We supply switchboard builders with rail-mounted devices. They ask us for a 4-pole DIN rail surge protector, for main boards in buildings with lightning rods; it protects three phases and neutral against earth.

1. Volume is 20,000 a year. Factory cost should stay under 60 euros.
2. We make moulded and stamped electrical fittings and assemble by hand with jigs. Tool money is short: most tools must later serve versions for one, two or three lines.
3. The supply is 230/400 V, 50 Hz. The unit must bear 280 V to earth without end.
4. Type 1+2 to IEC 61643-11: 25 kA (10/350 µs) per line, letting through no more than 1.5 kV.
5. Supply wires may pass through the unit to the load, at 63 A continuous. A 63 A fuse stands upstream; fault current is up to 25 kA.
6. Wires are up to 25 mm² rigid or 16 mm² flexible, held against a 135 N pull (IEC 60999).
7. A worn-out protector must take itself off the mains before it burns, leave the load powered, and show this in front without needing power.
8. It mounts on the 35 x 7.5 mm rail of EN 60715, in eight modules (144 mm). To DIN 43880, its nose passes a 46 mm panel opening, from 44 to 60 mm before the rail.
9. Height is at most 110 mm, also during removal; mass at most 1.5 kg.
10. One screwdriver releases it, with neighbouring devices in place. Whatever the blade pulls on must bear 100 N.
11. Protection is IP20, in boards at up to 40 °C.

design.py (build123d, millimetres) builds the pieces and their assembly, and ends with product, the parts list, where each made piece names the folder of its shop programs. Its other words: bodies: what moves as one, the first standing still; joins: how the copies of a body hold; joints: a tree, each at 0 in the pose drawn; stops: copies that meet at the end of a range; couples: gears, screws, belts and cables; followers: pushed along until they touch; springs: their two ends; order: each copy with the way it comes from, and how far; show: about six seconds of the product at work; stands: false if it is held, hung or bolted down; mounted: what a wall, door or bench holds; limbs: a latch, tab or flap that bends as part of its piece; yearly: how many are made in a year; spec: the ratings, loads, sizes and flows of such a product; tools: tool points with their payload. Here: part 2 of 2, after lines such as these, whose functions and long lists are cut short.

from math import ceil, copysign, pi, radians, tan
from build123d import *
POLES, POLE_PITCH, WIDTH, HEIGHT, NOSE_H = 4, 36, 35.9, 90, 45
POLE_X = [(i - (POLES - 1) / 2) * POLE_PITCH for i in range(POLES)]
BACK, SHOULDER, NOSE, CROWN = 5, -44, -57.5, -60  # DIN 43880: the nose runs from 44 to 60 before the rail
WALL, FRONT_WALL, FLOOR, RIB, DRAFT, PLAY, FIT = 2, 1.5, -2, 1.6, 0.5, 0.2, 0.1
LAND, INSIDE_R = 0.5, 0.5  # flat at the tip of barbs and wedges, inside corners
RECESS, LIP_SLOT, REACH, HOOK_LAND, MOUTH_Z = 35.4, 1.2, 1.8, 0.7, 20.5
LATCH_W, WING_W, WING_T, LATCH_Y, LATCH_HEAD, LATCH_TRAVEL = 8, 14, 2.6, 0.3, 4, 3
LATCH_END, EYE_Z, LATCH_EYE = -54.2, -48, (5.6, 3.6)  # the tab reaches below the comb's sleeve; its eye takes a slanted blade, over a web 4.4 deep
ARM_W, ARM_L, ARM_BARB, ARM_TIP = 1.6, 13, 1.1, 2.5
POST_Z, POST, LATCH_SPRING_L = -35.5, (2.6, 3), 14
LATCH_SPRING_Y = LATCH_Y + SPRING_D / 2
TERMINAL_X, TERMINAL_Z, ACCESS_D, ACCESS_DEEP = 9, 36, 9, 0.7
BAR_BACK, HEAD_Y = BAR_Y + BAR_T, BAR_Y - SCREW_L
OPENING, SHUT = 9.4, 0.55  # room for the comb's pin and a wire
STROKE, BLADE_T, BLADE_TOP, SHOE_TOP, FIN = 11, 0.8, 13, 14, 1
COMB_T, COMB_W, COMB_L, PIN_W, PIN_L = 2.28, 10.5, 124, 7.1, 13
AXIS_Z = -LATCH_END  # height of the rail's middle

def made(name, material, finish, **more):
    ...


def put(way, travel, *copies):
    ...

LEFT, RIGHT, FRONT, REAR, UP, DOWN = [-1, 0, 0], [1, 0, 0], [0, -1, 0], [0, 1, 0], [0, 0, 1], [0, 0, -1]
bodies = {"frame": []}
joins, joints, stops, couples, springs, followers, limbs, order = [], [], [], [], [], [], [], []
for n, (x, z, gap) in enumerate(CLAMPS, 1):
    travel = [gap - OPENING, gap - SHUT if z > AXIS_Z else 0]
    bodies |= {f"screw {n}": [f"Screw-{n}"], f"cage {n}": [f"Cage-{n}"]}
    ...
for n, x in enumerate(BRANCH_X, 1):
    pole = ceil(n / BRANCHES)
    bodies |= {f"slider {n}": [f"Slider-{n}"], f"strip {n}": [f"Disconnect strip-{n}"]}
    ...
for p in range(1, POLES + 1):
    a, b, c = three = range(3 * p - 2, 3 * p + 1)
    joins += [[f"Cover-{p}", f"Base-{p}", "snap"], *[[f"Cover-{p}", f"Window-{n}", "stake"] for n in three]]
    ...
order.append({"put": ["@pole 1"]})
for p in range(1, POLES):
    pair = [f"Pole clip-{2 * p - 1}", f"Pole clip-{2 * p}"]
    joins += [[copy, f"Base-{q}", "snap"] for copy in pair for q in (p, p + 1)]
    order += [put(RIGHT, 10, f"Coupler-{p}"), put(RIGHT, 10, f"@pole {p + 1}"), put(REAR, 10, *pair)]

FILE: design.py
# Latches: their barbs snap past the end of the guide, in which they then slide. Drawn right out, each parks until it is pushed back.
for n, x in enumerate(POLE_X, 1):
    bodies[f"latch {n}"] = [f"Latch-{n}"]
    joins.append([f"Latch-{n}", f"Base-{n}", "snap"])
    joints.append({"name": f"release {n}", "type": "slide", "on": "frame", "moves": f"latch {n}", "at": [x, LATCH_SPRING_Y, AXIS_Z + POST_Z],
                   "axis": DOWN, "range": [0, LATCH_TRAVEL]})
    stops += [{"joint": f"release {n}", "at": end, "between": [f"Latch-{n}", f"Base-{n}"]} for end in (0, LATCH_TRAVEL)]
    for s, name in ((-1, f"left arm {n}"), (1, f"right arm {n}")):
        (left, right), root = sorted((s * (LATCH_W / 2 + LAND), s * (WING_W / 2 + WALL))), ARM_L - HEIGHT / 2
        limbs.append({"name": name, "of": f"Latch-{n}", "box": [[left, 0, LATCH_END], [right, BACK, root]],
                      "at": [x + s * (WING_W - ARM_W) / 2, LATCH_Y, AXIS_Z + root], "axis": [0, s, 0], "range": [0, 5]})
        followers.append({"joint": name, "between": [name, f"Base-{n}"], "toward": -1})
    springs.append({"copy": f"Latch spring-{n}", "from": ["frame", [x, LATCH_SPRING_Y, AXIS_Z + POST_Z]],
                    "to": [f"latch {n}", [x, LATCH_SPRING_Y, AXIS_Z + POST_Z + LATCH_SPRING_L]]})
    order += [put(REAR, 10, f"Latch spring-{n}"), {"put": [f"Latch-{n}"], "path": [[0, 0, (HEIGHT - RECESS) / 2 + ARM_TIP + LAND], [0, 10, 0]]}]

joins.append(["Comb sleeve-1", "Earth comb-1", "snap"])
order += [{"group": "comb", "steps": [{"put": ["Earth comb-1"]}, put(FRONT, 20, "Comb sleeve-1")]}, put(DOWN, 25, "@comb")]

product = {
    "name": "Four-pole DIN rail surge protector",
    "yearly": 20000,
    "pieces": {
        **made("Base", "PA6 V0", "#8b9194 plastic"),
        **made("Cover", "PA6 V0", "#2b637c plastic", set=True),
        **made("Window", "PC V0", "clear"),
        **made("Coupler", "PA6 V0", "#8b9194 plastic"),
        **made("Pole clip", "steel C45", "zinc steel", flexible=True),  # zinc flake coat
        **made("Latch", "acetal (POM)", "black plastic"),
        **made("Latch spring", "stainless steel 304", "stainless steel"),
        **made("Line bridge", "copper ETP", "tin"),
        **made("Earth collector", "copper ETP", "tin"),
        **made("Cage", "steel DC01", "zinc steel"),
        **made("Carrier", "PA46-GF30 V0", "#55585e plastic"),
        **made("Barrier sheet", "aramid paper", "aramid paper"),
        **made("Line electrode", "copper ETP", "tin"),
        **made("Earth electrode", "copper ETP", "tin"),
        **made("Potting", "cast epoxy", "#e8e2d0 plastic"),
        **made("Disconnect strip", "beryllium copper", "tin"),
        **made("Slider", "PA46-GF30 V0", "#d0201a plastic"),
        **made("Trip spring", "stainless steel 304", "stainless steel"),
        **made("Earth comb", "copper ETP", "tin"),
        **made("Comb sleeve", "PA6 V0", "#ecebe7 plastic"),
        "Screw": {"bought": "ISO7045 M5x16", "finish": "blackened steel"},  # class 8.8, zinc with black passivation
        # A lightning-grade disc: a third of the 25 kA impulse, 3.3 kJ, warms it and its plates by 140 K
        "Varistor": {"bought": "zinc oxide varistor disc 36 x 49 x 3.6, silvered and coated with SnCu solder, 320 V AC, 510 V at 1 mA, Iimp 8.5 kA, 0.02 W",
                     "material": "ceramic ZnO varistor", "finish": "dark grey paint", "grams": 36},
        "Fusible solder": {"bought": "solder preform Sn91Zn9 9 x 7 x 0.2, melts at 199 C", "material": "tin", "finish": "tin", "grams": 0.09},
    },
    "bodies": bodies, "joins": joins, "joints": joints, "stops": stops, "couples": couples,
    "springs": springs, "followers": followers, "limbs": limbs, "order": order,
    "show": [{"move": {"tighten 10": 1900, "tighten 11": 1900}, "seconds": 2},
             {"move": {"trip 11": STROKE}, "seconds": 0.8},
             {"move": {f"trip {n}": STROKE for n in (4, 5, 6, 10, 12)}, "seconds": 1.2},
             *[{"move": {f"release {p + 1}": LATCH_TRAVEL}, "seconds": 0.4} for p in range(POLES)],
             {"move": {f"release {p + 1}": 0 for p in range(POLES)}, "seconds": 0.6}],
    "stands": False,
    "mounted": [f"Base-{p + 1}" for p in range(POLES)],
    "spec": {
        # Volts are Uc; amps pass between twin terminals; ka is the fault current behind an upstream fuse of 63 A
        "volts": 320, "amps": 63, "hz": 50, "ka": 25, "watts_lost": 2, "ip": 20, "size": [144, 65, 99.2], "grams": 1230,
        "mates": [*[[f"Base-{p + 1}", "DIN foot"] for p in range(POLES)],
                  ["Base-3", "comb terminal", [POLE_X[2] - TERMINAL_X, BAR_BACK + COMB_T / 2, AXIS_Z - HEIGHT / 2], DOWN]],
        "work": [{"drive": "tighten 10", "by": "hand", "out": "clamp 10", "travel": OPENING - SHUT}],  # with a screwdriver
        "loads": [{"joint": "tighten 10", "newton_metres": 2.5},  # tightening torque for M5
                  {"on": "Cage-10", "newtons": 135, "way": UP},  # pull on a 25 mm2 wire, IEC 60999
                  {"joint": "release 2", "newtons": 100}],
        "swap": {"pull": FRONT, "grip": "Cover-2", "release": "release 2", "live": False, "tools": True},
    },
}
